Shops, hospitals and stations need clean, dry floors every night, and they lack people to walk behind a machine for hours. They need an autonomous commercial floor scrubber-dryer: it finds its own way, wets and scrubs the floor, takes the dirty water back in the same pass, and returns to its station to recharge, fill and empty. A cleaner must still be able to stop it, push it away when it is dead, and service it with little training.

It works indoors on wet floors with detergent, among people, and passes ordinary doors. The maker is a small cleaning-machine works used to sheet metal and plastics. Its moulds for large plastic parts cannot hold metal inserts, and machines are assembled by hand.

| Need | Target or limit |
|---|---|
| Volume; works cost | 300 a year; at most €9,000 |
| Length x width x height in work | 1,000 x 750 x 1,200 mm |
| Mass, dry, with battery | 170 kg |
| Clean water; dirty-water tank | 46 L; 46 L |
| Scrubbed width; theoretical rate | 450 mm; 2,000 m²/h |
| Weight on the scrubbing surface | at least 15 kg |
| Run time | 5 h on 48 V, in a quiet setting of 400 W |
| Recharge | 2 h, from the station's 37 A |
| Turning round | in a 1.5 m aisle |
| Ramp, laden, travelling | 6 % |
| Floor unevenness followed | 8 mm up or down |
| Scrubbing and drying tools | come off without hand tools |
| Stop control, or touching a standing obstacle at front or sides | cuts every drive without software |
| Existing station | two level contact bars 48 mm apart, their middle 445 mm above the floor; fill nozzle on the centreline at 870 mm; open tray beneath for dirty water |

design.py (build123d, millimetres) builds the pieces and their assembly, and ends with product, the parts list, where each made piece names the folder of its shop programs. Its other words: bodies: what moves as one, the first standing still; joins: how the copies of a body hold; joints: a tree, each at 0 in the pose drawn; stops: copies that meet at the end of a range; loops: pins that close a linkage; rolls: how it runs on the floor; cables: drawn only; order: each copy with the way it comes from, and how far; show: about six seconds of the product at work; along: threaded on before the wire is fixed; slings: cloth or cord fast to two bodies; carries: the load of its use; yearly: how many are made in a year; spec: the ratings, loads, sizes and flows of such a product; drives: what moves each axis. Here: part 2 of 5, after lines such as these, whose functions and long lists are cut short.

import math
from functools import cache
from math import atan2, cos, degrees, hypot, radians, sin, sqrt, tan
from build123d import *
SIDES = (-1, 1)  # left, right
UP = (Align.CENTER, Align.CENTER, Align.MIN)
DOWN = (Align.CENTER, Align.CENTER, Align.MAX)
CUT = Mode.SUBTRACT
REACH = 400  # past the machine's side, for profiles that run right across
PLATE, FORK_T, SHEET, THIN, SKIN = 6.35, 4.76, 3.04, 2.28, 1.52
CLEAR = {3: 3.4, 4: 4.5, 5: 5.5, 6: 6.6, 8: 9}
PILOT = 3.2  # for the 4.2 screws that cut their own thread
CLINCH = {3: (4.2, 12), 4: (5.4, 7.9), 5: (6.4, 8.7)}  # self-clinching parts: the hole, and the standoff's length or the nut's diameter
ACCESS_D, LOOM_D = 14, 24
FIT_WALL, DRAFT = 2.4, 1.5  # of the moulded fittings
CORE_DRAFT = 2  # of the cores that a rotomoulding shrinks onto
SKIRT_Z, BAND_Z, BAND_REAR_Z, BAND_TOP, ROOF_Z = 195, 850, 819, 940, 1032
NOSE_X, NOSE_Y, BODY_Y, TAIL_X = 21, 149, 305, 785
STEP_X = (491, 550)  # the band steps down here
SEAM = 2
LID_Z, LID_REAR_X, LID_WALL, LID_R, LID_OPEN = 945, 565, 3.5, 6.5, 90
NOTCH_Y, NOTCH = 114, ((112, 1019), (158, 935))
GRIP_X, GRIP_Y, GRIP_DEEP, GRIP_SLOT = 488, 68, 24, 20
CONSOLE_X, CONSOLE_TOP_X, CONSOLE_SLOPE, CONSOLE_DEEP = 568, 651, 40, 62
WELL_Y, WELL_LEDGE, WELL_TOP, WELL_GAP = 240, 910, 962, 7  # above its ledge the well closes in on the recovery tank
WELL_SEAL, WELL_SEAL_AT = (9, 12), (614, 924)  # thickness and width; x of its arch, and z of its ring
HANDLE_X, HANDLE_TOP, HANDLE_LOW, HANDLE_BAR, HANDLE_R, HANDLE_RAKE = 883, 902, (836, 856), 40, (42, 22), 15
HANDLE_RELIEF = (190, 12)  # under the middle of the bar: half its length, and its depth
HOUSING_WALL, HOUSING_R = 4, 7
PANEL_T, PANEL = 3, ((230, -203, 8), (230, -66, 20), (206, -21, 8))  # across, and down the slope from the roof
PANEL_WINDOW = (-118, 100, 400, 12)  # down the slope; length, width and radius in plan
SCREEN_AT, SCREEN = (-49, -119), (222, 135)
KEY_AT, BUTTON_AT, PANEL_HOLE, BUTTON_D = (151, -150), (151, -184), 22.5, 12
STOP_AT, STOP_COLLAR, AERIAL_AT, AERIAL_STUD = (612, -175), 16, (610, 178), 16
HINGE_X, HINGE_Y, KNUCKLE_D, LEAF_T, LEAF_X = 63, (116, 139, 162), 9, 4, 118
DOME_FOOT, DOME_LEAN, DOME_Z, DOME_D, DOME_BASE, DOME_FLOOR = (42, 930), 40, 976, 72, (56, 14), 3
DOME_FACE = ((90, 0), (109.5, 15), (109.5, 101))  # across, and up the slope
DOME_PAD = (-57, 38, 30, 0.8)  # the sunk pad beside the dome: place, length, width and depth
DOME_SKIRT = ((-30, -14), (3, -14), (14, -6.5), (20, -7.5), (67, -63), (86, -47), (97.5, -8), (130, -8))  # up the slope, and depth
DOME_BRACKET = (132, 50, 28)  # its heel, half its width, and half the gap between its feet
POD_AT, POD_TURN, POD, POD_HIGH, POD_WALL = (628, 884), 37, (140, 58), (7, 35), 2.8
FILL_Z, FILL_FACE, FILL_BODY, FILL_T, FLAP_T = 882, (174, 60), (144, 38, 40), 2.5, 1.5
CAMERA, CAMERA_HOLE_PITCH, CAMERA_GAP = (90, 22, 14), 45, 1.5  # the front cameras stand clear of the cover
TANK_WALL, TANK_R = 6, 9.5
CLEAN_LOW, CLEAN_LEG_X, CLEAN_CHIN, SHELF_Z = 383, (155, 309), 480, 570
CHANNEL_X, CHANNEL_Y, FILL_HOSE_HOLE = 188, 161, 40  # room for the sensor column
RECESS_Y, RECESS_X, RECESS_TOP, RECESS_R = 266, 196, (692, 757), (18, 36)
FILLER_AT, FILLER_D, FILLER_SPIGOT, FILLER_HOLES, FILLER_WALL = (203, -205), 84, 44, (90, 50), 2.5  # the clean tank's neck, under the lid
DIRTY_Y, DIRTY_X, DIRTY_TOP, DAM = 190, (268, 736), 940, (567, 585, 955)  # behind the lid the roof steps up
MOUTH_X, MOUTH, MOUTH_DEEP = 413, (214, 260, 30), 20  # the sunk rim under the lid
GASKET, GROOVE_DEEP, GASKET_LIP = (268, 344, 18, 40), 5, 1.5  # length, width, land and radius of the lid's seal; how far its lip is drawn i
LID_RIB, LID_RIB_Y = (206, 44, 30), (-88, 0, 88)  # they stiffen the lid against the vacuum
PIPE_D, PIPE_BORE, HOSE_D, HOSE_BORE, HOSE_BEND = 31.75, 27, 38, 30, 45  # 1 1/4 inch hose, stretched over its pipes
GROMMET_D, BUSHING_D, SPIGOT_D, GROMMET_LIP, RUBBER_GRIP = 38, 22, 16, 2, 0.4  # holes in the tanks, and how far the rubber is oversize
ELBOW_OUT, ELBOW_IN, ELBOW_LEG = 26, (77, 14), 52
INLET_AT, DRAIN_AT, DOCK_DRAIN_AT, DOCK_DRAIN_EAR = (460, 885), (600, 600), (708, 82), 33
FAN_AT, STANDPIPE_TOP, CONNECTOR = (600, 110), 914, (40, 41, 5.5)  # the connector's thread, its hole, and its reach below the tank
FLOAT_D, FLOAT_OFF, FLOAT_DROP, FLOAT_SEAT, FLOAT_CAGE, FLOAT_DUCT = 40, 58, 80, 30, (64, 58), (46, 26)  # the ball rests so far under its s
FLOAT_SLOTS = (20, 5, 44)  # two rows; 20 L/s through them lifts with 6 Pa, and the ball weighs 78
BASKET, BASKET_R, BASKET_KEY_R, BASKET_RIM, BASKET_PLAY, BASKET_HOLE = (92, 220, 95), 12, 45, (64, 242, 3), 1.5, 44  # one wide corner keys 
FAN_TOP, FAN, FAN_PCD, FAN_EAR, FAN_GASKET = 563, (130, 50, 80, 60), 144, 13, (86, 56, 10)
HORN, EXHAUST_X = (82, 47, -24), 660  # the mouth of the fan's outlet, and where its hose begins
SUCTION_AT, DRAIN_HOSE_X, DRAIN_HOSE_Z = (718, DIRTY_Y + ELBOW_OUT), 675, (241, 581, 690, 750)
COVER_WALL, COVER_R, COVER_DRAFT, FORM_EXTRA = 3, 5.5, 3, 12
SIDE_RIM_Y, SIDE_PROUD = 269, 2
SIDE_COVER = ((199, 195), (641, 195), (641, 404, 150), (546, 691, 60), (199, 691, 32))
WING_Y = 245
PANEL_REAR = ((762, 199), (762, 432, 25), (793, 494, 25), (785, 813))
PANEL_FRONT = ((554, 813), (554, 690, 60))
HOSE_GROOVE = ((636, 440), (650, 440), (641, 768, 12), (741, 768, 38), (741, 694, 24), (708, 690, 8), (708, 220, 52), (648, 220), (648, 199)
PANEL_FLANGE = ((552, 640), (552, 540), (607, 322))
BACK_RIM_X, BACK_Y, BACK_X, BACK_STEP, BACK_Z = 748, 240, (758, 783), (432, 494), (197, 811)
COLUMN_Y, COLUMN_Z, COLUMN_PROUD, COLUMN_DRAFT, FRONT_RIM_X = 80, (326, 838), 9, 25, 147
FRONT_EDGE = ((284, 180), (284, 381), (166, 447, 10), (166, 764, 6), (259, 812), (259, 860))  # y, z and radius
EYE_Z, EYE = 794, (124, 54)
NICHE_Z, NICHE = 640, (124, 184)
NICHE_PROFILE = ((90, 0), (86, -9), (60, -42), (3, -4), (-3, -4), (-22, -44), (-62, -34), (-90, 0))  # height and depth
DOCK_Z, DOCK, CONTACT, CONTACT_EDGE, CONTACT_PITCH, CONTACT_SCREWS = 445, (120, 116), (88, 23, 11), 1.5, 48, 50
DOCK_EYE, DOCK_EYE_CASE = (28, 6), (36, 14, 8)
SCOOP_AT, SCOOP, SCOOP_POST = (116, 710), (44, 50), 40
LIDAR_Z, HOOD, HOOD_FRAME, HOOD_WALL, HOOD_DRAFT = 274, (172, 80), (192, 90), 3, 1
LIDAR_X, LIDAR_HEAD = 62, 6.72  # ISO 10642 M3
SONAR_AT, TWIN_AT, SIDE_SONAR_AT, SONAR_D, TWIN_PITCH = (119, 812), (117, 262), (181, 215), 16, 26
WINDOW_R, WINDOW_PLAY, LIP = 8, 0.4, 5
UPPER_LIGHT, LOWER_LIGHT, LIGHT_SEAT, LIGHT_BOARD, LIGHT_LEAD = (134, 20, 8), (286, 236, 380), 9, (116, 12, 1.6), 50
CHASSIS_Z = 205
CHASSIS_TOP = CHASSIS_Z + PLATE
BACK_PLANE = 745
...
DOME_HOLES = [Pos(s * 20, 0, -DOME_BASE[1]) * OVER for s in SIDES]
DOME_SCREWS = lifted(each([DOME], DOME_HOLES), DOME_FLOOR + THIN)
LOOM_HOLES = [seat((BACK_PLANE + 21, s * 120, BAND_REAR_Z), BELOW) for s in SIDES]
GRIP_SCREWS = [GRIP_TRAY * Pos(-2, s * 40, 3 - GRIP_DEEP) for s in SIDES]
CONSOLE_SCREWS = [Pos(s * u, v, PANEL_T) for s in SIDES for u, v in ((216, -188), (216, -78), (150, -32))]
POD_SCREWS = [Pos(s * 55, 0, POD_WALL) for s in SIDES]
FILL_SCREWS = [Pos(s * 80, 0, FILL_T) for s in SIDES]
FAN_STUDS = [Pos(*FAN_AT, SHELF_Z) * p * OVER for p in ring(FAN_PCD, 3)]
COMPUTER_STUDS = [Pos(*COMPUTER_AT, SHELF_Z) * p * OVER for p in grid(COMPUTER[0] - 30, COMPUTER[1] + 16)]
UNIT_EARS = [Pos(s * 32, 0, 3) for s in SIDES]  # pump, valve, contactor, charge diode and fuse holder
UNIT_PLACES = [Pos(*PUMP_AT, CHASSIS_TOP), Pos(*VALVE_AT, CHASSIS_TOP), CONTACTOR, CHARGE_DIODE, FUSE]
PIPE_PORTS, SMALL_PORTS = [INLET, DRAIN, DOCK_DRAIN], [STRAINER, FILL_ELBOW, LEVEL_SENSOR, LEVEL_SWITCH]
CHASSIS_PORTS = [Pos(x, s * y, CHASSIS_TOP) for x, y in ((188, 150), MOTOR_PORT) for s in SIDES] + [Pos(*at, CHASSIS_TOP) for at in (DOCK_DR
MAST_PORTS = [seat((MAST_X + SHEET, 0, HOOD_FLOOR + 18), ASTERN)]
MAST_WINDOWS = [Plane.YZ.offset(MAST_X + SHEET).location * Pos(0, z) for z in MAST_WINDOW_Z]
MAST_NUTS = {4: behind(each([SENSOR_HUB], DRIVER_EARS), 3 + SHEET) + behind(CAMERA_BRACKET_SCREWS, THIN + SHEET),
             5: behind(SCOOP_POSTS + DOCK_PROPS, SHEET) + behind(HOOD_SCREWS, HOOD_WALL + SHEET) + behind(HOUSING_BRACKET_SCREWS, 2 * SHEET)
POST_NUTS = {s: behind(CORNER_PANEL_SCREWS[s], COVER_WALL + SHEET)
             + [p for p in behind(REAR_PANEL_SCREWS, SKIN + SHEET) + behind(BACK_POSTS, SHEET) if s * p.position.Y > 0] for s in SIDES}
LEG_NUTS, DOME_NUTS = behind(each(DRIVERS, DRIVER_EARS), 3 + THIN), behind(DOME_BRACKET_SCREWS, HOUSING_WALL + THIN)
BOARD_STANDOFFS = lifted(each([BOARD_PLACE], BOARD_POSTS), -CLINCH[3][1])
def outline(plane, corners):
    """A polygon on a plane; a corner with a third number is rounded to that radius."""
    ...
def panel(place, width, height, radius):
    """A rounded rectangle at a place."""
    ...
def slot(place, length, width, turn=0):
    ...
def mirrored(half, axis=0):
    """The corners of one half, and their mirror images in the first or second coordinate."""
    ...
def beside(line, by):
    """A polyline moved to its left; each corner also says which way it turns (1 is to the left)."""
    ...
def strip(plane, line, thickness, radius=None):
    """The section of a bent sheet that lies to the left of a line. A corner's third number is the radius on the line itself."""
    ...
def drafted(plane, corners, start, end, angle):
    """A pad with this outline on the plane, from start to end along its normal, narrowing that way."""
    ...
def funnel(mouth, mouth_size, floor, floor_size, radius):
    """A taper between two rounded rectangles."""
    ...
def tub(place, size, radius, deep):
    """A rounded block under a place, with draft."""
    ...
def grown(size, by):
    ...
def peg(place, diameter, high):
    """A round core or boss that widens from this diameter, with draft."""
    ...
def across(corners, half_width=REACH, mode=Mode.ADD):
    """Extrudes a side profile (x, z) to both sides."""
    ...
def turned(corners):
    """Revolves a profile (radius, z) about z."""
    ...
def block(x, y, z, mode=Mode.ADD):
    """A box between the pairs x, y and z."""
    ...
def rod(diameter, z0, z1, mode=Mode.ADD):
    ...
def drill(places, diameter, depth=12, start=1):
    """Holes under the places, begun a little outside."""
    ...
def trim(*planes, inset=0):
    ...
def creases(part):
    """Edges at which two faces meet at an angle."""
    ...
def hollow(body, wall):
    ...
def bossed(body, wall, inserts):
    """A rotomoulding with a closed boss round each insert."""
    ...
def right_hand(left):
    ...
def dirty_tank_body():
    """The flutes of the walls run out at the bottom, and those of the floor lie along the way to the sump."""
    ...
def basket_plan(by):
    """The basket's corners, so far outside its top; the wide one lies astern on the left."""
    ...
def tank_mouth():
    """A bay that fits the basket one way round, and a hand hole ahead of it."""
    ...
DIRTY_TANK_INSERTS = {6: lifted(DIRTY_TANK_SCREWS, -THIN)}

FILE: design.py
DIRTY_TANK_HOLES = [(PIPE_PORTS, GROMMET_D), ([STANDPIPE], CONNECTOR[1]), (SMALL_PORTS[3:], BUSHING_D), (FLOAT_SCREWS, CLEAR[4])]


def make_recovery_tank():
    with BuildPart() as tank:
        bossed(dirty_tank_body(), TANK_WALL, DIRTY_TANK_INSERTS)
        extrude(tank_mouth(), 2 * TANK_WALL, both=True, mode=CUT)
        for places, diameter in DIRTY_TANK_HOLES:
            drill(places, diameter)
    return tank.part


def handle_loop():
    with BuildPart() as loop:
        rake = (HANDLE_TOP - HANDLE_LOW[1]) * tan(radians(HANDLE_RAKE))
        root, bar = desk_x(HANDLE_TOP) - 20, HANDLE_X - HANDLE_BAR - rake / 2
        across([(root, HANDLE_LOW[0]), (TAIL_X, HANDLE_LOW[0]), (HANDLE_X, HANDLE_LOW[1]), (HANDLE_X - rake, HANDLE_TOP), (root, HANDLE_TOP)])
        trim(*FLANK.values())
        fillet(loop.edges().filter_by(lambda e: e.center().X > HANDLE_X - rake and abs((e % 0.5).Z) > 0.9), HANDLE_R[0])
        extrude(outline(Plane.XY, mirrored([(0, WELL_Y), (bar, WELL_Y, HANDLE_R[1])], 1)), ROOF_Z, mode=CUT)
        add(handle_relief(), mode=CUT)
    return loop.part


def handle_relief(more=0):
    """Under the middle of the bar."""
    (half, deep), low = HANDLE_RELIEF, HANDLE_LOW[0]
    top = HANDLE_LOW[1] + deep + more
    with BuildPart() as relief:
        extrude(outline(Plane.YZ.offset(TAIL_X + 20), mirrored([(half + more + top - low, low), (half + more, top)])), REACH, dir=ASTERN)
    return relief.part


def well():
    """The room for the recovery tank and its elbow, with draft."""
    with BuildPart() as core:
        under, taper, seal = BAND_REAR_Z - 20, tan(radians(CORE_DRAFT)), WELL_SEAL_AT[1]
        front, side = (lambda z: DIRTY_X[0] - WELL_GAP + (z - seal) * taper), (lambda z: DIRTY_Y + WELL_GAP - (z - seal) * taper)
        across([(front(under), under), (desk_x(under, CONSOLE_DEEP), under), (desk_x(WELL_TOP, CONSOLE_DEEP), WELL_TOP), (front(WELL_TOP), WELL_TOP)])
        half = [(WELL_Y + (WELL_LEDGE - under) * taper, under), (WELL_Y, WELL_LEDGE), (side(WELL_LEDGE), WELL_LEDGE), (side(WELL_TOP), WELL_TOP)]
        extrude(outline(Plane.YZ, mirrored(half)), HANDLE_X, dir=ASTERN, mode=Mode.INTERSECT)
    return core.part


@cache
def top_housing_body():
    with BuildPart() as housing:
        knee = ROOF_Z - (TAIL_X - CONSOLE_TOP_X) / tan(radians(CONSOLE_SLOPE))
        across([(0, BAND_Z), (STEP_X[0], BAND_Z), (STEP_X[1], BAND_REAR_Z), (TAIL_X, BAND_REAR_Z), (TAIL_X, knee), (CONSOLE_TOP_X, ROOF_Z), (CONSOLE_X, ROOF_Z), (CONSOLE_X, BAND_TOP), (0, BAND_TOP)])
        trim(*BODY_FACETS, *ROOF_SIDES)
        add(handle_loop())
        add(well(), mode=CUT)
        fillet(creases(housing.part), HOUSING_R)
    return housing.part


HOUSING_INSERTS = {6: lifted(HOUSING_SCREWS, -SHEET),
                   4: each([DESK.location], lifted(CONSOLE_SCREWS, -PANEL_T)) + each(PODS, lifted(POD_SCREWS, -POD_WALL)) + each([FILL], lifted(FILL_SCREWS, -FILL_T))}
CONSOLE_WINDOW, FILL_WINDOW = (Pos((DESK.location * Pos(0, PANEL_WINDOW[0])).position), *PANEL_WINDOW[1:]), (FILL, *grown(FILL_BODY, 0.2), WINDOW_R)
HOUSING_HOLES = [
    ([Pos(*STOP_AT, ROOF_Z)], PANEL_HOLE),
    ([Pos(*AERIAL_AT, ROOF_Z)], AERIAL_STUD + 0.5),
    ([Pos(p.position.X, p.position.Y, BAND_TOP) for p in BAND_LEAF_SCREWS + DOME_BRACKET_SCREWS] + SCREEN_SCREWS, CLEAR[4]),
    ([seat((p.position.X, p.position.Y, BAND_Z), BELOW) for p in BAND_LEAF_SCREWS + DOME_BRACKET_SCREWS], ACCESS_D),
    ([seat((*FILLER_AT, BAND_Z), BELOW)], FILLER_HOLES[1]),
    ([*PODS, Pos(122, 0, BAND_TOP)], 10),  # leads of the side cameras and the dome
    ([FILL_HOSE_WAY], FILL_HOSE_HOLE),
    ([seat((167, 50, BAND_Z), BELOW), *LOOM_HOLES], LOOM_D)]


def make_top_housing():
    """Band, console and handle in one hollow moulding."""
    with BuildPart() as housing:
        bossed(top_housing_body(), HOUSING_WALL, HOUSING_INSERTS)
        drill([FILLER], FILLER_HOLES[0], HOUSING_WALL + 2)
        add(extrude(panel(*CONSOLE_WINDOW), 70, both=True, mode=Mode.PRIVATE).split(DESK.offset(-HOUSING_WALL - 1)), mode=CUT)
        extrude(panel(*FILL_WINDOW), HOUSING_WALL + 1, both=True, mode=CUT)
        for places, diameter in HOUSING_HOLES:
            drill(places, diameter, HOUSING_WALL + 2)
    return housing.part


def gasket_ring(place):
    length, width, land, radius = GASKET
    with BuildSketch() as sketch:
        RectangleRounded(length, width, radius)
        RectangleRounded(length - 2 * land, width - 2 * land, radius - land, mode=CUT)
    return place * sketch.sketch


def lid_rib(place):
    with BuildPart() as rib:
        add(drafted(Plane(place), mirrored([(LID_RIB[0] / 2, s * LID_RIB[1] / 2, 16) for s in SIDES]), -1, LID_RIB[2], 8))
        fillet(rib.edges().group_by(Axis.Z)[-1], LID_R)
    return rib.part


@cache
def lid_body():
    with BuildPart() as lid:
        block((0, LID_REAR_X), (-REACH, REACH), (LID_Z, ROOF_Z))
        trim(ROOF_FRONT, ROOF_TIP, *ROOF_CORNERS, *ROOF_SIDES)
        across([*NOTCH, (0, NOTCH[1][1]), (0, NOTCH[0][1])], NOTCH_Y, CUT)  # swings over the dome
        block((GRIP_X, TAIL_X), (-GRIP_Y, GRIP_Y), (ROOF_Z - GRIP_DEEP, ROOF_Z), CUT)
        fillet(creases(lid.part), LID_R)
        extrude(gasket_ring(Pos(MOUTH_X, 0, LID_Z)), GROOVE_DEEP, mode=CUT)
        fillet([e for e in creases(lid.part) if e.center().Z > LID_Z + 1], 1)
        for y in LID_RIB_Y:
            add(lid_rib(Pos(MOUTH_X, y, LID_Z)), mode=CUT)
        fillet(creases(lid.part), LID_WALL + 0.4)
    return lid.part


LID_INSERTS = {4: lifted(LID_LEAF_SCREWS, -LEAF_T) + lifted(GRIP_SCREWS, -3)}


def make_lid():
    with BuildPart() as lid:
        bossed(lid_body(), LID_WALL, LID_INSERTS)
    return lid.part


# ---------------------------------------------------------------- vacuum formed covers
# Each form is the cover's outside, carried on past the trim line.
@cache
def front_cover_form():
    with BuildPart() as form:
        low, high, deep = SKIRT_Z - FORM_EXTRA, BAND_Z + FORM_EXTRA, FRONT_RIM_X + FORM_EXTRA
        across([(0, low), (deep, low - 18), (deep, high + 18), (0, high)])
        trim(FRONT, *CORNER.values())
        spread = COLUMN_PROUD * tan(radians(COLUMN_DRAFT))
        column = mirrored([(COLUMN_Y + spread, z + k * spread - SKIRT_Z, 18) for z, k in zip(COLUMN_Z, SIDES)])
        add(drafted(FRONT, column, -2, COLUMN_PROUD, COLUMN_DRAFT))
        fillet([e for e in creases(form.part) if abs(FRONT.to_local_coords(e.center()).Z) < 0.1 and abs(e.center().Y) < COLUMN_Y + 10 and low + 20 < e.center().Z < high - 8], 3)
        rim = form.faces().sort_by(Axis.X)[-1].edges()
        fillet([e for e in creases(form.part) if e not in rim], COVER_R)
    return form.part


FRONT_WINDOWS = [(Plane.YZ.location * Pos(place.position.Y, place.position.Z), *grown(size, WINDOW_PLAY), WINDOW_R)
                 for place, size in ((EYE_PLACE, EYE), (NICHE_PLACE, NICHE), (DOCK_PLACE, DOCK), *((p, SCOOP) for p in SCOOPS), (on(FRONT, LIDAR_Z), HOOD))]
FRONT_HOLES = [(SONARS[:2] + each(TWINS, TWIN_EYES), SONAR_D + 0.5), (each(UPPER_LIGHTS, [Pos(LIGHT_LEAD, 0)]), 6)]


def make_front_cover():
    with BuildPart() as cover:
        hollow(front_cover_form(), COVER_WALL)
        block((0, FRONT_RIM_X), (-REACH, REACH), (SKIRT_Z, BAND_Z - SEAM), Mode.INTERSECT)
        extrude(outline(Plane.YZ, mirrored(FRONT_EDGE)), CHANNEL_X, mode=Mode.INTERSECT)
        for window in FRONT_WINDOWS:
            extrude(panel(*window), MAST_X, mode=CUT)
        for places, diameter in FRONT_HOLES:
            drill(places, diameter, COVER_WALL + 2)
    return cover.part


@cache
def side_cover_form():
    with BuildPart() as form:
        add(drafted(Plane.XZ.offset(SIDE_RIM_Y), SIDE_COVER, -FORM_EXTRA, 60, COVER_DRAFT))
        trim(FLANK[-1], inset=-SIDE_PROUD)
        rim = form.faces().sort_by(Axis.Y)[-1].edges()
        fillet([e for e in creases(form.part) if e not in rim], COVER_R)
    return form.part


SIDE_COVER_ACCESS = {-1: lifted(SIDE_COVER_SCREWS[:2], 10), 1: lifted(SIDE_COVER_SCREWS[2:], 10)}


@cache
def make_left_cover():
    with BuildPart() as cover:
        hollow(side_cover_form(), COVER_WALL)
        split(bisect_by=Plane.XZ.offset(SIDE_RIM_Y))
        drill(SIDE_COVER_ACCESS[-1], 10, 8)
    return cover.part


def make_right_cover():
    return right_hand(make_left_cover())


def panel_land(grooved):
    return [*PANEL_REAR, *PANEL_FRONT, *(HOSE_GROOVE if grooved else [(648, 404, 150), (648, PANEL_REAR[0][1])])]


@cache
def corner_panel_form(grooved):
    """Drawn for the left side: a land that stands on a flat flange."""
    with BuildPart() as form:
        floor = WING_Y + COVER_WALL
        add(drafted(Plane.XZ.offset(BODY_Y), panel_land(grooved), WING_Y - BODY_Y, 2, COVER_DRAFT))
        trim(FLANK[-1])
        block((500, 850), (-floor, FORM_EXTRA - floor), (140, 870))
        fillet([e for e in creases(form.part) if e.center().Y < -floor - 1], COVER_R)
        fillet([e for e in creases(form.part) if e.center().Y < 1 - floor and 510 < e.center().X < 840 and 150 < e.center().Z < 860], 3)
    return form.part


def panel_trim(grooved):
    """What the router leaves: the land, the floor of the hose groove, and a flange behind the side cover."""
    low, high = PANEL_REAR[0][1] - 4, PANEL_REAR[-1][1] + 4
    notch = [(694, 312, 10), (694, 226, 10), (644, 226)] if grooved else [(644, 312, 10)]
    return [(PANEL_REAR[0][0] + 4, low), *((x + 4, z, r) for x, z, r in PANEL_REAR[1:3]), (PANEL_REAR[-1][0] + 4, high), (STEP_X[1], high), *PANEL_FLANGE, *notch, (644, low)]


def corner_panel(s):
    with BuildPart() as cover:
        hollow(corner_panel_form(s < 0), COVER_WALL)
        extrude(outline(Plane.XZ.offset(WING_Y - 1), panel_trim(s < 0)), 80, mode=Mode.INTERSECT)
        if s > 0:
            mirror(about=Plane.XZ, mode=Mode.REPLACE)
        drill(CORNER_PANEL_SCREWS[s], CLEAR[5])
    return cover.part


def make_left_corner_panel():
    return corner_panel(-1)


def make_right_corner_panel():
    return corner_panel(1)


@cache
def back_cover_form():
    with BuildPart() as form:
        add(drafted(Plane.YZ.offset(BACK_RIM_X), mirrored([(BACK_Y, z) for z in BACK_Z]), -FORM_EXTRA, BACK_X[1] - BACK_RIM_X, COVER_DRAFT))
        across([(BACK_X[0], 0), (BACK_X[0], BACK_STEP[0]), (BACK_X[1], BACK_STEP[1]), (HANDLE_X, BACK_STEP[1]), (HANDLE_X, 0)], mode=CUT)
        rim = form.faces().sort_by(Axis.X)[0].edges()
        fillet([e for e in creases(form.part) if e not in rim], COVER_R)
    return form.part


BACK_VENTS = [(s * 72, 520 + 18 * k, 110, 8) for s in SIDES for k in range(3)]  # cooling air
BACK_COVER_HOLES = [(BACK_COVER_SCREWS, CLEAR[5]), (lifted([EXHAUST], BACK_X[1] - EXHAUST_X), HOSE_D)]
BREAKER_OPENING = (Plane.YZ.offset(BACK_RIM_X).location * Pos(*BREAKER_AT), *BREAKER_WINDOW)
LOOM_NOTCHES = [(Pos(BACK_RIM_X, p.position.Y, BACK_Z[1]), 2 * (p.position.X - BACK_RIM_X) + LOOM_D, LOOM_D) for p in LOOM_HOLES]  # open to the rim, so the cover comes off past the leads


def make_back_cover():
    with BuildPart() as cover:
        hollow(back_cover_form(), COVER_WALL)
        split(bisect_by=Plane.YZ.offset(BACK_RIM_X))
        for y, z, length, width in BACK_VENTS:
            extrude(slot(Plane.YZ.offset(BACK_RIM_X).location * Pos(y, z), length, width), 50, mode=CUT)
        extrude(panel(*BREAKER_OPENING), 50, mode=CUT)
        for notch in LOOM_NOTCHES:
            extrude(slot(*notch), -2 * COVER_WALL, mode=CUT)
        for places, diameter in BACK_COVER_HOLES:
            drill(places, diameter)
    return cover.part


# ---------------------------------------------------------------- injection moulded fittings
def window_frame(size):
    """A spigot that fills a window of the front cover, and a lip that is bonded behind it."""
    extrude(panel(Pos(), *size, WINDOW_R), -COVER_WALL)
    extrude(panel(Pos(0, 0, -COVER_WALL), *grown(size, LIP), WINDOW_R), -FIT_WALL)


BEZEL_CUP, SCOOP_CUP = (EYE, EYE_FACE, (CAMERA[0] + 4, CAMERA[1] + 8)), (SCOOP, SCOOP_FLOOR, (24, 24))  # window, floor and its size


def window_pocket(size, floor, floor_size):
    return funnel(Pos(), grown(size, -2), floor, floor_size, WINDOW_R - 2)


def window_cup(size, floor, floor_size, wall):
    window_frame(size)
    add(funnel(Pos(0, 0, -COVER_WALL), grown(size, -0.5), floor * Pos(0, 0, -wall), grown(floor_size, 1.5), WINDOW_R))
    add(window_pocket(size, floor, floor_size), mode=CUT)


def camera_window(face):
    """It lies along the pull, whichever way the face leans."""
    size, top = (CAMERA[0] - 12, (CAMERA[1] - 6) * face.z_axis.direction.Z), Pos(face.position) * Pos(0, 0, 12)
    loft([slot(top, *size), slot(top * Pos(0, 0, -30), *grown(size, 1))], mode=CUT)


def make_camera_bezel():
    with BuildPart() as bezel:
        window_cup(*BEZEL_CUP, FIT_WALL)
        camera_window(EYE_FACE)
    return bezel.part


def make_screw_scoop():
    with BuildPart() as scoop:
        window_cup(*SCOOP_CUP, 3)
        drill([Pos(SCOOP_FLOOR.position)], CLEAR[5])
    return scoop.part


def niche_form(profile, half):
    with BuildPart() as form:
        extrude(outline(Plane.YZ, profile), half + 1, both=True)
        trim(*(Plane((s * half, 0, 0), z_dir=(s, 0, -tan(radians(DRAFT)))) for s in SIDES))
    return form.part


def niche_pocket():
    return niche_form(NICHE_PROFILE, NICHE[0] / 2 - 2 - FIT_WALL)


def make_camera_niche():
    """Two pockets: one camera looks down at the floor, the other a little up."""
    with BuildPart() as niche:
        window_frame(NICHE)
        back, edge = [c[:2] for c in beside(NICHE_PROFILE, FIT_WALL)], NICHE[1] / 2
        add(niche_form([(edge + 1, -COVER_WALL), *back[1:-1], (1 - edge, -COVER_WALL)], NICHE[0] / 2 - 2))
        add(niche_pocket(), mode=CUT)
        for face in NICHE_FACES:
            camera_window(face)
    return niche.part


def make_contact_block():
    with BuildPart() as insulator:
        window_frame(DOCK)
        extrude(panel(Pos(0, 0, -COVER_WALL), *grown(DOCK, -FIT_WALL), WINDOW_R), -FIT_WALL, mode=CUT)
        for place in CONTACTS:
            extrude(slot(place, *grown(CONTACT, FIT_WALL)), -COVER_WALL)
            extrude(slot(place, *grown(CONTACT, 0.3)), COVER_WALL, mode=CUT)
        extrude(slot(Pos(), *DOCK_EYE), -COVER_WALL, mode=CUT)
        drill(CONTACT_BOLTS, CLEAR[5], COVER_WALL)
        drill(CONTACTS, 13, COVER_WALL)  # for the terminal posts
    return insulator.part


def hood_form(inset):
    """The floor is level for the lidar; roof and sides close in toward the back."""
    mouth, size, taper = Plane.YZ.location * Pos(0, LIDAR_Z), grown(HOOD, -inset), (MAST_X - inset) * tan(radians(HOOD_DRAFT))
    return funnel(mouth, size, mouth * Pos(0, -taper, MAST_X - inset), grown(size, -taper), WINDOW_R - inset)


def hood_groove():
    face = on(FRONT, LIDAR_Z)
    return funnel(face, grown(HOOD_FRAME, -2), face * Pos(0, 0, COLUMN_PROUD - 3), grown(HOOD_FRAME, -3), WINDOW_R + 2)


@cache
def lidar_hood_blank():
    with BuildPart() as hood:
        face = on(FRONT, LIDAR_Z)
        loft([panel(face * Pos(0, 0, z), *grown(HOOD_FRAME, -by), WINDOW_R + 4) for z, by in ((0, 0), (COLUMN_PROUD - 1.5, 1), (COLUMN_PROUD, 2.5))], ruled=True)
        add(hood_groove(), mode=CUT)
        add(hood_form(0))
        trim(FRONT, inset=-COLUMN_PROUD)
        add(hood_form(HOOD_WALL), mode=CUT)
    return hood.part


HOOD_LEAD = seat((MAST_X - HOOD_WALL, 0, HOOD_FLOOR + 18), AHEAD)
HOOD_HOLES = [(HOOD_SCREWS, CLEAR[5]), ([HOOD_LEAD], 14)]


def make_lidar_hood():
    with BuildPart() as hood:
        add(lidar_hood_blank())
        for places, diameter in HOOD_HOLES:
            drill(places, diameter)
        countersink(LIDAR_SCREWS, 3, LIDAR_HEAD, HOOD_WALL)
    return hood.part


def countersink(places, size, head, depth):
    drill(places, CLEAR[size], depth + 1, 0)
    with Locations(*places):
        Cone(CLEAR[size] / 2, head / 2, (head - CLEAR[size]) / 2, align=DOWN, mode=CUT)


def dome_form(inset):
    """On the sloping plate, which is z = 0."""
    (chin, _), (half, knee), (_, top) = DOME_FACE
    corners = [(chin - inset / 3, inset, 4), (half - inset, knee + inset / 2, 4), (half - inset, top - inset, 5 - inset)]
    return drafted(Plane.XY.offset(-inset), mirrored(corners), -70, 0, DRAFT)


def dome_front():
    """All that lies before the edge of the skirt."""
    with BuildPart() as front:
        extrude(outline(Plane.YZ, [*DOME_SKIRT, (DOME_SKIRT[-1][0], 40), (DOME_SKIRT[0][0], 40)]), REACH, both=True)
    return front.part


def dome_seat():
    return peg(DOME_CUP * Pos(0, 0, -DOME_BASE[1]), DOME_BASE[0] + 0.5, DOME_BASE[1])

def make_dome_housing():
    with BuildPart() as housing:
        add(dome_form(0))
        add(dome_form(FIT_WALL), mode=CUT)
        add(dome_front(), mode=Mode.INTERSECT)
        deep = DOME_BASE[1] + DOME_FLOOR
        add(peg(DOME_CUP * Pos(0, 0, -deep), DOME_BASE[0] + 0.5 + 2 * FIT_WALL, deep))
        add(dome_seat(), mode=CUT)
        extrude(panel(Pos(DOME_PAD[0], DOME_CUP.position.Y), *DOME_PAD[1:3], 4), -DOME_PAD[3], mode=CUT)
        drill(lifted(each([DOME_CUP], DOME_HOLES), DOME_FLOOR), CLEAR[4], DOME_FLOOR)
        drill([DOME_CUP], 12, deep)
    return housing.part


def pod_form(inset):
    with BuildPart() as form:
        add(drafted(Plane.XY, mirrored([(POD[0] / 2 - inset, s * (POD[1] / 2 - inset), 5) for s in SIDES]), 0, POD_HIGH[1], 6))
        trim(Plane(POD_FACE), *(Plane((s * POD[0] / 2, 0, 14), z_dir=(s * 0.8, 0, 0.6)) for s in SIDES), inset=inset)
    return form.part


@cache
def pod_outside():
    with BuildPart() as pod:
        add(pod_form(0))
        extrude(panel(POD_FACE, CAMERA[0] + 8, CAMERA[1] + 12, 6), 1, dir=BELOW, mode=CUT)
        add([peg(place, 8.4, POD_HIGH[1]) for place in POD_SCREWS], mode=CUT)
    return pod.part


def make_camera_pod():
    with BuildPart() as room:
        add(pod_form(POD_WALL))
        add([peg(place, 12.4, POD_HIGH[1]) for place in lifted(POD_SCREWS, -POD_WALL)], mode=CUT)
    with BuildPart() as pod:
        add(pod_outside())
        add(room.part, mode=CUT)
        camera_window(POD_FACE)
        drill(POD_SCREWS, CLEAR[4], POD_WALL)
    return pod.part


def fill_pocket():
    with BuildPart() as pocket:
        add(tub(Pos(0, 0, FILL_T), grown(FILL_BODY, -FIT_WALL), WINDOW_R - FIT_WALL, FILL_BODY[2] + FILL_T - FIT_WALL))
        add(peg(FILL_SPOUT, 9, 20 + FIT_WALL))
    return pocket.part


def make_fill_port():
    """The station's nozzle pushes through the flap, seats in the taper of the spout and pumps the water in."""
    with BuildPart() as port:
        extrude(panel(Pos(), *FILL_FACE, WINDOW_R), FILL_T)
        add(tub(Pos(), FILL_BODY[:2], WINDOW_R, FILL_BODY[2]))
        add(peg(FILL_SPOUT, 13, 20))
        add(fill_pocket(), mode=CUT)
        countersink(FILL_SCREWS, 4, 9, FILL_T)
    return port.part


def grip_form(wall):
    mouth, floor = (GRIP_SLOT, 2 * GRIP_Y - 18), (GRIP_SLOT - 4, 2 * GRIP_Y - 20)
    return funnel(GRIP_TRAY, grown(mouth, wall), GRIP_TRAY * Pos(-1, 0, (0 if wall else 3) - GRIP_DEEP), grown(floor, wall), 4 + wall)


def make_lid_grip():
    with BuildPart() as grip:
        under, rib = ROOF_Z - 3, Pos(LID_REAR_X - 9, 0, ROOF_Z - 3)
        extrude(outline(Plane.XY.offset(under), mirrored([(GRIP_X + 0.5, GRIP_Y - 0.5, LID_R), (LID_REAR_X - 1, GRIP_Y - 0.5, 1)], 1)), 3)
        add(grip_form(FIT_WALL))
        add(tub(rib, (FIT_WALL, 2 * GRIP_Y - 18), 0.5, GRIP_DEEP - 3))
        add(grip_form(0), mode=CUT)
        add(tub(GRIP_TRAY * Pos(GRIP_SLOT / 2 + 5, 0, -GRIP_DEEP) * OVER, (20, 98), 2, GRIP_DEEP - 3), mode=CUT)  # room for the fingers
        drill(GRIP_SCREWS, CLEAR[4], 4)
    return grip.part


def light_seat():
    with BuildPart() as core:
        block((149, RECESS_X), (-RECESS_Y - 2, -BODY_Y), (SKIRT_Z, LOWER_LIGHT[2]))
        trim(CORNER[-1], FLANK[-1], inset=LIGHT_SEAT)
    return core.part


def lower_lens_form(inset):
    """All four lenses are opal, and take the colour of the lamps behind them."""
    with BuildPart() as form:
        edge, low, high = LOWER_LIGHT
        add(drafted(Plane.XZ.offset(edge), [(130, low + inset), (RECESS_X - inset, low + inset), (RECESS_X - inset, high - inset), (130, high - inset)], 0, 30, DRAFT))
        trim(CORNER[-1], FLANK[-1], inset=inset - 2)
        fillet(form.edges().filter_by(lambda e: e.length > 100).sort_by_distance((160, -BODY_Y, 300))[0], 6 - inset)
    return form.part


@cache
def make_left_lower_lens():
    with BuildPart() as lens:
        add(lower_lens_form(0))
        add([lower_lens_form(FIT_WALL), light_seat()], mode=CUT)
    return lens.part


def make_right_lower_lens():
    return right_hand(make_left_lower_lens())


def upper_lens_form(inset):
    with BuildPart() as form:
        add(tub(OVER, grown(UPPER_LIGHT, -inset), 5 - inset, UPPER_LIGHT[2] - inset))
        fillet(form.edges().group_by(Axis.Z)[-1], 3.4 - inset)
    return form.part


def make_upper_lens():
    with BuildPart() as lens:
        add(upper_lens_form(0))
        add(upper_lens_form(FIT_WALL), mode=CUT)
    return lens.part


def basket_form(inset):
    return drafted(Plane.XY.offset(BASKET_RIM[2]), basket_plan(-inset), inset - BASKET[2], 0, -DRAFT)


@cache
def debris_basket_blank():
    with BuildPart() as basket:
        extrude(panel(Pos(), *BASKET_RIM[:2], 8), BASKET_RIM[2])
        add(basket_form(0))
        add(basket_form(FIT_WALL), mode=CUT)
        with Locations((0, 0, BASKET_RIM[2] - BASKET[2])):
            with GridLocations(40, 12, 2, 14):
                Box(30, 5, 10, mode=CUT)
    return basket.part


BASKET_INLET = seat((0, BASKET[1] / 2, INLET_AT[1] - BASKET_PLACE.position.Z), (0, 1, 0))


def make_debris_basket():
    """Hangs in its bay of the tank's mouth, with its hole before the inlet.."""
    with BuildPart() as basket:
        add(debris_basket_blank())
        drill([BASKET_INLET], BASKET_HOLE)
    return basket.part


# ---------------------------------------------------------------- printed fittings
def make_cover_hook():
    """Bonded inside a side cover."""
    with BuildPart() as hook:
        block((-16, 16), (-RECESS_Y - 0.3, -BODY_Y), (HOOK_Z + 7 - HOOK_DROP, HOOK_Z + 20))
        trim(FLANK[-1], inset=COVER_WALL - SIDE_PROUD)
        block((-8, 8), (0.3 - RECESS_Y - PIVOT_L, -RECESS_Y - PIVOT_L - 7), (HOOK_Z, HOOK_Z + 8), CUT)
        drill([seat((0, -RECESS_Y - PIVOT_L, HOOK_Z - 0.2), (0, -1, 0))], PIVOT_D + 0.4)
    return hook.part


def make_cover_foot():
    """Bonded inside a side cover."""
    with BuildPart() as foot:
        block((-15, 15), (10 - COVER_TAB_Y, -BODY_Y - 5), (CHASSIS_TOP, CHASSIS_TOP + 20))
        trim(FLANK[-1], inset=COVER_WALL - SIDE_PROUD)
        drill([seat((0, -COVER_TAB_Y, CHASSIS_TOP), BELOW)], PILOT, 15)
    return foot.part


@cache
def make_left_light_post():
    with BuildPart() as post:
        block((FRONT_RIM_X, RECESS_X), (-FRONT_EDGE[0][0] - 1, -REACH), (SKIRT_Z, LOWER_LIGHT[1] - SEAM))
        block((168, RECESS_X), (-RECESS_Y - 2, -REACH), (SKIRT_Z, LOWER_LIGHT[1] - SEAM))
        trim(CORNER[-1], FLANK[-1])
        add(light_seat())
        split(bisect_by=Plane.XY.offset(CHASSIS_TOP - 16))  # the foot lies a whole number of layers up
        block((150, RECESS_X), (-236, -RECESS_Y - 3), (CHASSIS_TOP, CHASSIS_TOP + 6))
        extrude(outline(Plane.YZ.offset(169), [(-236, CHASSIS_TOP + 5), (-RECESS_Y - 3, CHASSIS_TOP + 5), (-RECESS_Y - 3, 290)]), 6)  # gusset
        drill(POST_SCREWS[:2], CLEAR[5], 7)
        drill([SONARS[2]], SONAR_D + 0.2, 16)
        drill([SONARS[2], LOWER_LIGHTS[0] * Pos(LIGHT_LEAD, 0, 0)], 6, 42)  # leads
        block((SIDE_SONAR_AT[0] - 4, SIDE_SONAR_AT[0] + 4), (-256, -RECESS_Y - 2), (CHASSIS_TOP, CHASSIS_TOP + 6), CUT)
    return post.part


def make_right_light_post():
    return right_hand(make_left_light_post())


def elbow(reach):
    """Its pipe goes through a grommet into the tank."""
    with BuildPart() as part:
        leg, top = Pos(0, 0, ELBOW_OUT) * Rot(0, 90, 0), ELBOW_OUT + PIPE_D / 2 + 2
        barb = [(PIPE_D / 2, -12.5), (PIPE_D / 2 + 0.8, -9.5), (PIPE_D / 2, -9.5)]  # behind the grommet
        turned([(0, -reach), (PIPE_D / 2 - 1, -reach), (PIPE_D / 2, 1 - reach), *barb, (PIPE_D / 2, 2), (GROMMET_D / 2 + 3, 2), (GROMMET_D / 2 + 3, 5), (PIPE_D / 2 + 2, 5), (PIPE_D / 2 + 2, top), (0, top)])
        with Locations(leg):
            Cylinder(PIPE_D / 2, ELBOW_LEG, align=UP)
        chamfer(part.faces().sort_by(Axis.X)[-1].edges(), 1)
        rod(PIPE_BORE, -reach, top - 4, CUT)
        with Locations(leg):
            Cylinder(PIPE_BORE / 2 - 0.5, ELBOW_LEG, align=UP, mode=CUT)
    return part.part


def make_inlet_elbow():
    return elbow(ELBOW_IN[0])


def make_drain_elbow():
    return elbow(ELBOW_IN[1])


def make_float_head():
    """Caps the standpipe and is screwed to the tank's roof. The ball lies at the foot of the slots that take the air, and rises to its seat with the water.."""
    with BuildPart() as head:
        (cage, bore), (wide, high), middle, wall = FLOAT_CAGE, FLOAT_DUCT, Pos(0, -FLOAT_OFF / 2), 3
        low = FLOAT_PIN.position.Z - 6
        extrude(slot(middle, FLOAT_OFF + wide, wide, 90), high)
        rod(PIPE_D + 2 * wall, -12, 0)
        with Locations(*FLOAT_POSTS):
            Cylinder(5, FLOAT_POSTS[0].position.Z, align=DOWN)
        with Locations((0, -FLOAT_OFF)):
            rod(cage, low, wall)
            rod(bore, low + 12, 0, CUT)
            rod(FLOAT_D + 2, low, 0, CUT)
            rod(FLOAT_SEAT, 0, wall, CUT)
        extrude(slot(middle * Pos(0, 0, wall), FLOAT_OFF + wide - 2 * wall, wide - 2 * wall, 90), high - 2 * wall, mode=CUT)
        rod(PIPE_D + 0.3, -12, 0, CUT)
        rod(PIPE_BORE, 0, wall, CUT)
        with Locations(*(Pos(0, -FLOAT_OFF, z) * p for z in (-26, -74) for p in ring(bore, FLOAT_SLOTS[0], 9))):
            Box(10, *FLOAT_SLOTS[1:], mode=CUT)
        drill([FLOAT_PIN * Pos(0, 0, cage - 2)], 6.2, cage - 2)
        drill(FLOAT_POSTS, PILOT, 16)
    return head.part


def make_filler_neck():
    """A funnel from the band's top into the clean tank, in a grommet at each end.."""
    with BuildPart() as neck:
        mouth, spigot, wall = FILLER_D / 2, FILLER_SPIGOT / 2, FILLER_WALL
        floor, barb = BAND_Z + HOUSING_WALL - BAND_TOP, FILLER_PORT.position.Z - BAND_TOP - TANK_WALL - 2.5
        outside = [(mouth, GROMMET_LIP), (mouth, -45), (spigot + 7, floor + 3), (spigot + 7, floor), (spigot, floor), (spigot, barb), (spigot + 0.8, barb), (spigot - 0.5, barb - 6)]
        turned([*outside, (spigot - wall, barb - 6), (spigot - wall, floor + 3), (mouth - wall, -43), (mouth - wall, GROMMET_LIP)])
    return neck.part


def make_camera_seat():
    """Carries a side camera."""
    with BuildPart() as cradle:
        lens = POD_FACE * Pos(0, 0, -POD_WALL)
        add(pod_form(POD_WALL + 0.15))
        block((-CAMERA[0] / 2 - 3, CAMERA[0] / 2 + 3), (-14, POD[1]), (0, POD_HIGH[1]), Mode.INTERSECT)
        extrude(panel(lens, *grown(CAMERA, 0.2), 6), -CAMERA[2], mode=CUT)
        block((-7, 7), (-7, 12), (0, POD_HIGH[1]), CUT)  # for the lead
        holes = each([lens], CAMERA_HOLES)
        drill(lifted(holes, 12), CLEAR[3], 12)
        drill(lifted(holes, 12 + THIN), 7, 12)
    return cradle.part


def make_standpipe():
    with BuildPart() as pipe:
        rod(PIPE_D, 0, STANDPIPE_TOP - SHELF_Z + CONNECTOR[2])
        rod(PIPE_BORE, 0, STANDPIPE_TOP, CUT)
    return pipe.part


# ---------------------------------------------------------------- cut from plastic, rubber and foam sheet
def make_console_panel():
    with BuildPart() as plate:
        extrude(outline(Plane.XY, mirrored(PANEL)), PANEL_T)
        extrude(panel(Pos(*SCREEN_AT), SCREEN[0] + 0.6, SCREEN[1] + 0.6, 1), PANEL_T, mode=CUT)
        drill([Pos(*KEY_AT, PANEL_T)], PANEL_HOLE)
        drill([Pos(*BUTTON_AT, PANEL_T)], BUTTON_D + 0.3)
        drill(CONSOLE_SCREWS, CLEAR[4])
    return plate.part


def make_fill_flap():
    """Bonded over the port's screws, and renewed with them."""
    with BuildPart() as flap:
        with BuildSketch():
            RectangleRounded(*FILL_FACE, WINDOW_R)
            Rectangle(FILL_BODY[0] - 8, FLAP_T, mode=CUT)
            with GridLocations(FILL_BODY[0] / 3, 0, 2, 1):
                Rectangle(FLAP_T, FILL_BODY[1] - 2, mode=CUT)
        extrude(amount=FLAP_T)
    return flap.part


def make_front_flap():
    with BuildPart() as flap:
        Box(*FRONT_FLAP, align=UP)
    return flap.part


def make_fan_gasket():
    with BuildPart() as gasket:
        rod(FAN_GASKET[0], 0, FAN_GASKET[2])
        rod(FAN_GASKET[1], 0, FAN_GASKET[2], CUT)
    return gasket.part


# ---------------------------------------------------------------- frame
def make_chassis_plate():
    with BuildPart() as plate:
        tabs = [c for x in COVER_TAB_X for c in ((x - 15, RECESS_Y), (x - 15, COVER_TAB_Y + 8, 5), (x + 15, COVER_TAB_Y + 8, 5), (x + 15, RECESS_Y))]
        half = [(NOSE_X + 11, NOSE_Y, 10), (137, RECESS_Y, 10), *tabs, (630, RECESS_Y, 5), (630, WING_Y), (BACK_PLANE, WING_Y, 5)]
        extrude(outline(Plane.XY.offset(CHASSIS_Z), mirrored(half, 1)), PLATE)
        for x in (DECK_RAM_X, ARM_RAM_X):
            extrude(panel(Pos(x - 17, 0, CHASSIS_Z), 86, 52, 8), PLATE, mode=CUT)
        top = lambda places: [Pos(p.position.X, p.position.Y, CHASSIS_TOP) for p in places]
        drill(top(each(DISCS, [Pos(BRUSH_MOTOR_OFF, 0)])), BRUSH_MOTOR_D + 14)
        drill(top([Pos(*SUCTION_AT)]), HOSE_D + 4)
        drill(top(CLEAN_TANK_SCREWS), ACCESS_D)
        drill(CHASSIS_PORTS, CHASSIS_PORT)
        drill(top(SIDE_COVER_SCREWS), CLEAR[4])
        drill(top(SADDLE_SCREWS + TOWER_SCREWS + BATTERY_SCREWS), 6)
        drill(top(POST_SCREWS + each(UNIT_PLACES, UNIT_EARS)), 5)
    return plate.part


def make_castor_box():
    with BuildPart() as box:
        length, half = CASTOR_BOX
        line = [(-half, CHASSIS_Z), (-half, CASTOR_H), (half, CASTOR_H), (half, CHASSIS_Z)]
        extrude(strip(Plane.YZ.offset(CASTOR_AT[0]), line, PLATE), length / 2, both=True)
        drill(CASTOR_BOLTS, CLEAR[8])
    return box.part


def make_axle_cheek():
    """About the axle, which is z; the chassis lies toward -y."""
    with BuildPart() as cheek:
        width, flange, below = CHEEK
        line = [(width / 2, -flange), (width / 2, 0), (-width / 2, 0), (-width / 2, -flange)]
        extrude(strip(Plane.XZ.offset(-below), line, PLATE), below + CHASSIS_Z - WHEEL_D / 2)
        extrude(slot(Pos(0, below / 2), below + 31, 31, 90), -PLATE, mode=CUT)  # the gearmotor is lifted into it
        drill(lifted(GEARBOX_SCREWS, -SPINDLE_FLANGE[1]), CLEAR[6])
        extrude(slot(Pos(0, WHEEL_D / 2 - ARM_PIVOT[1]), 2 * (AXLE_X - ARM_PIVOT[0]) + ACCESS_D, ACCESS_D), -PLATE, mode=CUT)  # for the key of the arm's pivot
    return cheek.part


def lug(width, holes, diameter, gauge=PLATE):
    """A flat eye that is welded on by its foot, at y = 0."""
    with BuildPart() as part:
        top = holes[-1] + 12
        extrude(outline(Plane.XY, mirrored([(width / 2, 0), (width / 2, top, 10)])), gauge / 2, both=True)
        drill([Pos(0, h, gauge / 2) for h in holes], diameter)
    return part.part


def make_link_lug():
    return lug(LUG_W, LUG_HOLES, 6)


def make_arm_lug():
    return lug(LUG_W, [CHASSIS_Z - ARM_PIVOT[1]], 6)


def make_release_lug():
    return lug(LUG_W, [CHASSIS_Z - RELEASE_AT[2]], RELEASE_D + 0.5)


def make_actuator_lug():
    """The pin lifts at the top of the slot. In work it stands in the middle, and deck and squeegee follow the floor 10 mm each way."""
    with BuildPart() as part:
        add(lug(LUG_W - 2, [RAM_LUG], RAM_EYE, FORK_T))
        extrude(slot(Pos(0, RAM_LUG - RAM_FLOAT / 2), RAM_FLOAT + RAM_EYE + 0.2, RAM_EYE + 0.2, 90), FORK_T, both=True, mode=CUT)
    return part.part


def make_eject_pin():
    """Hangs from the chassis through the deck; a brush that is lifted past its travel height is pushed off its magnets."""
    with BuildPart() as bar:
        rod(BAR_D, 0, CHASSIS_Z - EJECT_TIP)
    return bar.part


def make_actuator_cheek():
    """Reaches over the actuator's gearbox to its upper pin."""
    with BuildPart() as cheek:
        foot = CHASSIS_TOP - RAM_TOP
        extrude(outline(Plane.XY, [(-13, -11, 10), (-13, 13, 10), (52, 13, 22), (52, foot), (28, foot), (28, -11, 3)]), FORK_T / 2, both=True)
        drill([Pos(0, 0, FORK_T / 2)], RAM_EYE)
    return cheek.part


def hanger(near, holes, size):
    with BuildPart() as part:
        far = HANGER_REACH[1]
        extrude(strip(Plane.XZ, [(-near, 0), (-far, 0), (-far, CHASSIS_Z - BUMPER_Z[1] + SHEET)], PLATE), HANGER_W / 2, both=True)
        drill(holes, size)
    return part.part


def make_bumper_hanger():
    return hanger(HANGER_REACH[0], HANGER_HOLES, 6)


def make_rail_hanger():
    return hanger(RAIL_REST, RAIL_HINGE_HOLES[0], 4)


def make_sensor_mast():
    with BuildPart() as mast:
        back = MAST_X + MAST_FLANGE
        extrude(strip(Plane.XY.offset(CHASSIS_TOP), [(back, MAST_Y), (MAST_X, MAST_Y), (MAST_X, -MAST_Y), (back, -MAST_Y)], SHEET), MAST_TOP - CHASSIS_TOP, dir=ABOVE)
        for place in MAST_WINDOWS:
            extrude(panel(place, *MAST_WINDOW), -SHEET, mode=CUT)
        for size, places in MAST_NUTS.items():
            drill(places, CLINCH[size][0], SHEET + 1)
        drill(MAST_PORTS, MAST_PORT, SHEET + 1)
    return mast.part


def make_housing_bracket():
    """Hangs the front of the top housing on the mast. Its slots set the lid's hinges to the height of the recovery tank."""
    with BuildPart() as bracket:
        (flange, half, foot), face = HOUSING_BRACKET, MAST_X - SHEET
        extrude(strip(Plane.XZ, [(MAST_X + flange, BAND_Z), (face, BAND_Z), (face, foot)], SHEET), half, both=True)
        for s in SIDES:
            extrude(slot(Plane.YZ.offset(face).location * Pos(s * HOUSING_BRACKET_AT[0], HOUSING_BRACKET_AT[1]), 2 * HOUSING_SET + CLEAR[5], CLEAR[5], 90), SHEET, mode=CUT)
        drill(HOUSING_SCREWS[:2], CLEAR[6])
        drill([FILL_HOSE_WAY], FILL_HOSE_HOLE, 1, SHEET + 1)
    return bracket.part


CAMERA_BACKS = lifted(CAMERAS, -CAMERA[2] - THIN)


def camera_holes(first, last):
    drill(CAMERA_SCREWS[2 * first:2 * last + 2], CLEAR[3], THIN + 1)
    drill(CAMERA_BACKS[first:last + 1], 12, 1, THIN + 1)  # for the plugs
    drill(CAMERA_BRACKET_SCREWS, CLEAR[4], THIN + 1)


def make_eye_bracket():
    """Bridges the mast's upper window, and carries the level camera."""
    with BuildPart() as bracket:
        (bridge, feet, high), back = EYE_BRACKET, CAMERA_BACKS[0].position
        extrude(strip(Plane.XY.offset(back.Z), mirrored([(MAST_X, -feet), (MAST_X, -bridge), (back.X, -bridge)], 1), THIN), high / 2, both=True)
        camera_holes(0, 0)
    return bracket.part


def make_niche_bracket():
    """Its two wings aim the cameras that look down and up."""
    with BuildPart() as bracket:
        wings = [[(back * Pos(0, v)).position for v in (s * (CAMERA[1] / 2 + 2), (MAST_X - back.position.X) / back.y_axis.direction.X)] for back, s in zip(CAMERA_BACKS[1:3], (1, -1))]
        extrude(strip(Plane.XZ, [(p.X, p.Z) for p in (*wings[1], *wings[0][::-1])], THIN), NICHE_BRACKET[0], both=True)
        camera_holes(1, 2)
    return bracket.part


def make_tank_saddle():
    """A bridge with a foot turned out on each side."""
    with BuildPart() as saddle:
        line = [(SADDLE_Y + FOOT, CHASSIS_TOP + THIN), (SADDLE_Y, CHASSIS_TOP + THIN), (SADDLE_Y, CLEAN_LOW)]
        extrude(strip(Plane.YZ.offset(SADDLE_X[0]), mirrored(line), THIN), SADDLE_X[1] - SADDLE_X[0], dir=ASTERN)
        drill(SADDLE_SCREWS + CLEAN_TANK_SCREWS[:2], CLEAR[6])
    return saddle.part


def make_tank_shelf():
    with BuildPart() as shelf:
        line = [(TOWER_Y + THIN, SHELF_Z - SHELF_FLANGE), (TOWER_Y + THIN, SHELF_Z)]
        extrude(strip(Plane.YZ.offset(TOWER_X[0]), mirrored(line), THIN), TOWER_X[1] - TOWER_X[0], dir=ASTERN)
        drill(CLEAN_TANK_SCREWS[2:] + DIRTY_TANK_SCREWS, CLEAR[6])
        drill([STANDPIPE * OVER], 92)
        drill([DOCK_DRAIN * OVER], 48)
        drill([p * OVER for p in FAN_STUDS + COMPUTER_STUDS + DOCK_DRAIN_STUDS], 5)
    return shelf.part


def shelf_leg(s):
    """Stands beside the battery, and carries the drivers and the board."""
    with BuildPart() as leg:
        line = [(TOWER_Y + FOOT, CHASSIS_TOP + THIN), (TOWER_Y, CHASSIS_TOP + THIN), (TOWER_Y, SHELF_Z - 6)]
        extrude(strip(Plane.YZ.offset(TOWER_LEG_X[0]), line, THIN), TOWER_LEG_X[1] - TOWER_LEG_X[0], dir=ASTERN)
        if s < 0:
            mirror(about=Plane.XZ, mode=Mode.REPLACE)
        for at, size in LEG_WINDOWS:
            extrude(panel(Plane.XZ.location * Pos(*at), *size), TOWER_Y + 1, both=True, mode=CUT)
        drill(TOWER_SCREWS, CLEAR[6])
        drill(LEG_NUTS, CLINCH[4][0])
        drill(lifted(BOARD_STANDOFFS, THIN), CLINCH[3][0])
    return leg.part


def make_left_shelf_leg():
    return shelf_leg(-1)


def make_right_shelf_leg():
    return shelf_leg(1)


DOME_BACK = DOME * Pos(0, 0, -DOME_BASE[1] - DOME_FLOOR)


def make_dome_bracket():
    with BuildPart() as bracket:
        (heel, half, gap), top = DOME_BRACKET, (DOME_BACK * Pos(0, 22)).position
        toe = top.X - (top.Z - BAND_TOP) * tan(radians(DOME_LEAN))
        extrude(strip(Plane.XZ, [(top.X, top.Z), (toe, BAND_TOP), (heel, BAND_TOP)], THIN), half, both=True)
        extrude(panel(Pos(heel, 0, BAND_TOP), 72, 2 * gap, 6), THIN, mode=CUT)
        drill(DOME_SCREWS, CLEAR[4])
        drill([DOME_BACK], 14, THIN)
        drill(DOME_NUTS, CLINCH[4][0], THIN)
    return bracket.part


def rear_post(s):
    with BuildPart() as post:
        top, tab_z = WING[-1][1], BAND_REAR_Z - SHEET
        extrude(strip(Plane.XY, [(STEP_X[1], -WING_Y), (BACK_PLANE, -WING_Y), (BACK_PLANE, -POST_Y)], SHEET), top, dir=ABOVE)
        across([*WING, (HANDLE_X, top), (HANDLE_X, CHASSIS_TOP)], mode=Mode.INTERSECT)
        extrude(strip(Plane.XZ.offset(POST_Y), [(BACK_PLANE, top - 5), (BACK_PLANE, tab_z), (BACK_PLANE + POST_TAB, tab_z)], SHEET), 48, dir=(0, -1, 0))
        extrude(panel(Plane.XZ.offset(WING_Y).location * Pos(672, 490), 64, 200, 20), SHEET + 1, both=True, mode=CUT)
        if s > 0:
            mirror(about=Plane.XZ, mode=Mode.REPLACE)
        drill(POST_NUTS[s], CLINCH[5][0], SHEET + 1)
        drill(HOUSING_SCREWS[2:], CLEAR[6])
    return post.part


def make_left_rear_post():
    return rear_post(-1)


def make_right_rear_post():
    return rear_post(1)


def make_rear_panel():
    with BuildPart() as plate:
        face = Plane.YZ.offset(BACK_PLANE)
        extrude(outline(face, mirrored([(REAR_PANEL_Y, z, 4) for z in REAR_PANEL_Z])), SKIN, dir=ASTERN)
        with BuildSketch(face):
            with Locations((0, 365)):
                with GridLocations(80, 32, 2, 5):
                    SlotOverall(40, 8)
            with Locations(BREAKER_AT):
                Rectangle(40, 64)
        extrude(amount=SKIN, mode=CUT)
        drill(REAR_PANEL_SCREWS, CLEAR[5])
    return plate.part


# ---------------------------------------------------------------- bumper
def bumper_line(inset=0, end=BUMPER_JOINT - 1):
    """The bumper's face in plan, from the right round to the left."""
    line = mirrored([(end, BUMPER_Y, 0), (BUMPER_CORNER_X, BUMPER_Y, BUMPER_R[1]), (BUMPER_X, BUMPER_NOSE_Y, BUMPER_R[0])], 1)
    return [(x, y, c[2] + SHEET - inset) for (x, y, _), c in zip(beside(line, inset), line)]

def make_bumper_bow():
    with BuildPart() as bow:
        extrude(strip(Plane.XY.offset(BUMPER_Z[0]), bumper_line(), SHEET), BUMPER_Z[1] - BUMPER_Z[0], dir=ABOVE)
        drill(SKIRT_SCREWS[:4], 3)
        drill(EDGE_LEADS[:1], CLEAR[5])
    return bow.part


def make_bumper_ledge():
    with BuildPart() as ledge:
        extrude(strip(Plane.XY.offset(BUMPER_Z[1]), bumper_line(SHEET), LEDGE - SHEET), SHEET, dir=BELOW)
        drill(BUMPER_SCREWS, CLEAR[6])
    return ledge.part


@cache
def make_left_bumper_rail():
    """It swings up on two friction hinges, and the brush slides out under it."""
    with BuildPart() as rail:
        line = [(LEDGE - BUMPER_Y, BUMPER_Z[1]), (-BUMPER_Y, BUMPER_Z[1]), (-BUMPER_Y, BUMPER_Z[0])]
        extrude(strip(Plane.YZ.offset(BUMPER_JOINT + 1), line, SHEET), BUMPER_END - BUMPER_JOINT - 1, dir=ASTERN)
        drill(RAIL_LEAF_SCREWS, 4)
        drill(SKIRT_SCREWS[4:], 3)
        drill(EDGE_LEADS[1:2], CLEAR[5])
    return rail.part


def make_right_bumper_rail():
    return right_hand(make_left_bumper_rail())


def rail_run(start, y):
    """A line along the right rail, so far from the middle, then out and astern on the face of its tail."""
    _, x, end, face, _ = RAIL_TAIL
    return [(start, y), (x - (face - y) / tan(radians(TAIL_SLOPE)), y, TAIL_BEND), (x, face, TAIL_BEND), (end, face)]


def make_rail_tail():
    """Carries the safety edge on past the squeegee, clear of the guard rollers at any swing; it is turned over for the left side."""
    with BuildPart() as tail:
        extrude(strip(Plane.XY, rail_run(RAIL_TAIL[0], BUMPER_Y - SHEET)[::-1], PLATE), RAIL_TAIL[4] / 2, both=True)
    return tail.part


# ---------------------------------------------------------------- drive wheels, about the axle
def make_wheel_spindle():
    with BuildPart() as spindle:
        (flange, thick), journal, (pilot, deep) = SPINDLE_FLANGE, JOURNAL / 2, GEARBOX_PILOT
        turned([(pilot / 2, 0), (flange / 2, 0), (flange / 2, thick), (SEAL[0] / 2, thick), (SEAL[0] / 2, BEARING_Z - 0.4), (SEAL[0] / 2 - 0.4, BEARING_Z), (journal, BEARING_Z),
                (journal, BEARING_END), (CLIP_GROOVE[0] / 2, BEARING_END), (CLIP_GROOVE[0] / 2, BEARING_END + CLIP_GROOVE[1]), (journal, BEARING_END + CLIP_GROOVE[1]),
                (journal, SPINDLE_END - LEAD_IN), (journal - LEAD_IN, SPINDLE_END), (SPINDLE_BORE / 2, SPINDLE_END), (SPINDLE_BORE / 2, deep), (pilot / 2, deep)])
        drill(GEARBOX_SCREWS, CLEAR[6])
    return spindle.part


def make_wheel_hub():
    with BuildPart() as hub:
        (z0, z1), (flange, f0, f1), bore = HUB_Z, HUB_FLANGE, HUB_BORE / 2
        turned([(SEAL[1] / 2, z0), (HUB_D / 2, z0), (HUB_D / 2, f0), (flange / 2, f0), (flange / 2, f1), (HUB_D / 2, f1), (HUB_D / 2, z1 - LEAD_IN), (HUB_D / 2 - LEAD_IN, z1),
                (bore + LEAD_IN, z1), (bore, z1 - LEAD_IN), (bore, BEARING_Z), (SEAL[1] / 2, BEARING_Z)])
        drill(WHEEL_BOLTS, 8, 20)
        drill(lifted(CAP_SCREWS, -CAP_T), 5, 11)
    return hub.part


def keyway(width, reach):
    block((0, reach), (-width / 2, width / 2), (0, 100), CUT)


def make_drive_cap():
    """Keyed on the gearbox's shaft; it turns the hub and holds the bearings in."""
    with BuildPart() as cap:
        z, (spigot, recess), low = HUB_Z[1], (d / 2 for d in CAP_SPIGOT), BEARING_END
        turned([(SHAFT_D / 2, z), (recess, z), (recess, low), (spigot - LEAD_IN, low), (spigot, low + LEAD_IN), (spigot, z), (HUB_D / 2, z), (HUB_D / 2, z + CAP_T),
                (CAP_BOSS[0] / 2, z + CAP_T), (CAP_BOSS[0] / 2, CAP_BOSS[1] - LEAD_IN), (CAP_BOSS[0] / 2 - LEAD_IN, CAP_BOSS[1]), (SHAFT_D / 2, CAP_BOSS[1])])
        keyway(*SHAFT_KEYWAY)
        drill(CAP_SCREWS, CLEAR[5], CAP_T)
        drill([SET_SCREW], 5, 8)
    return cap.part
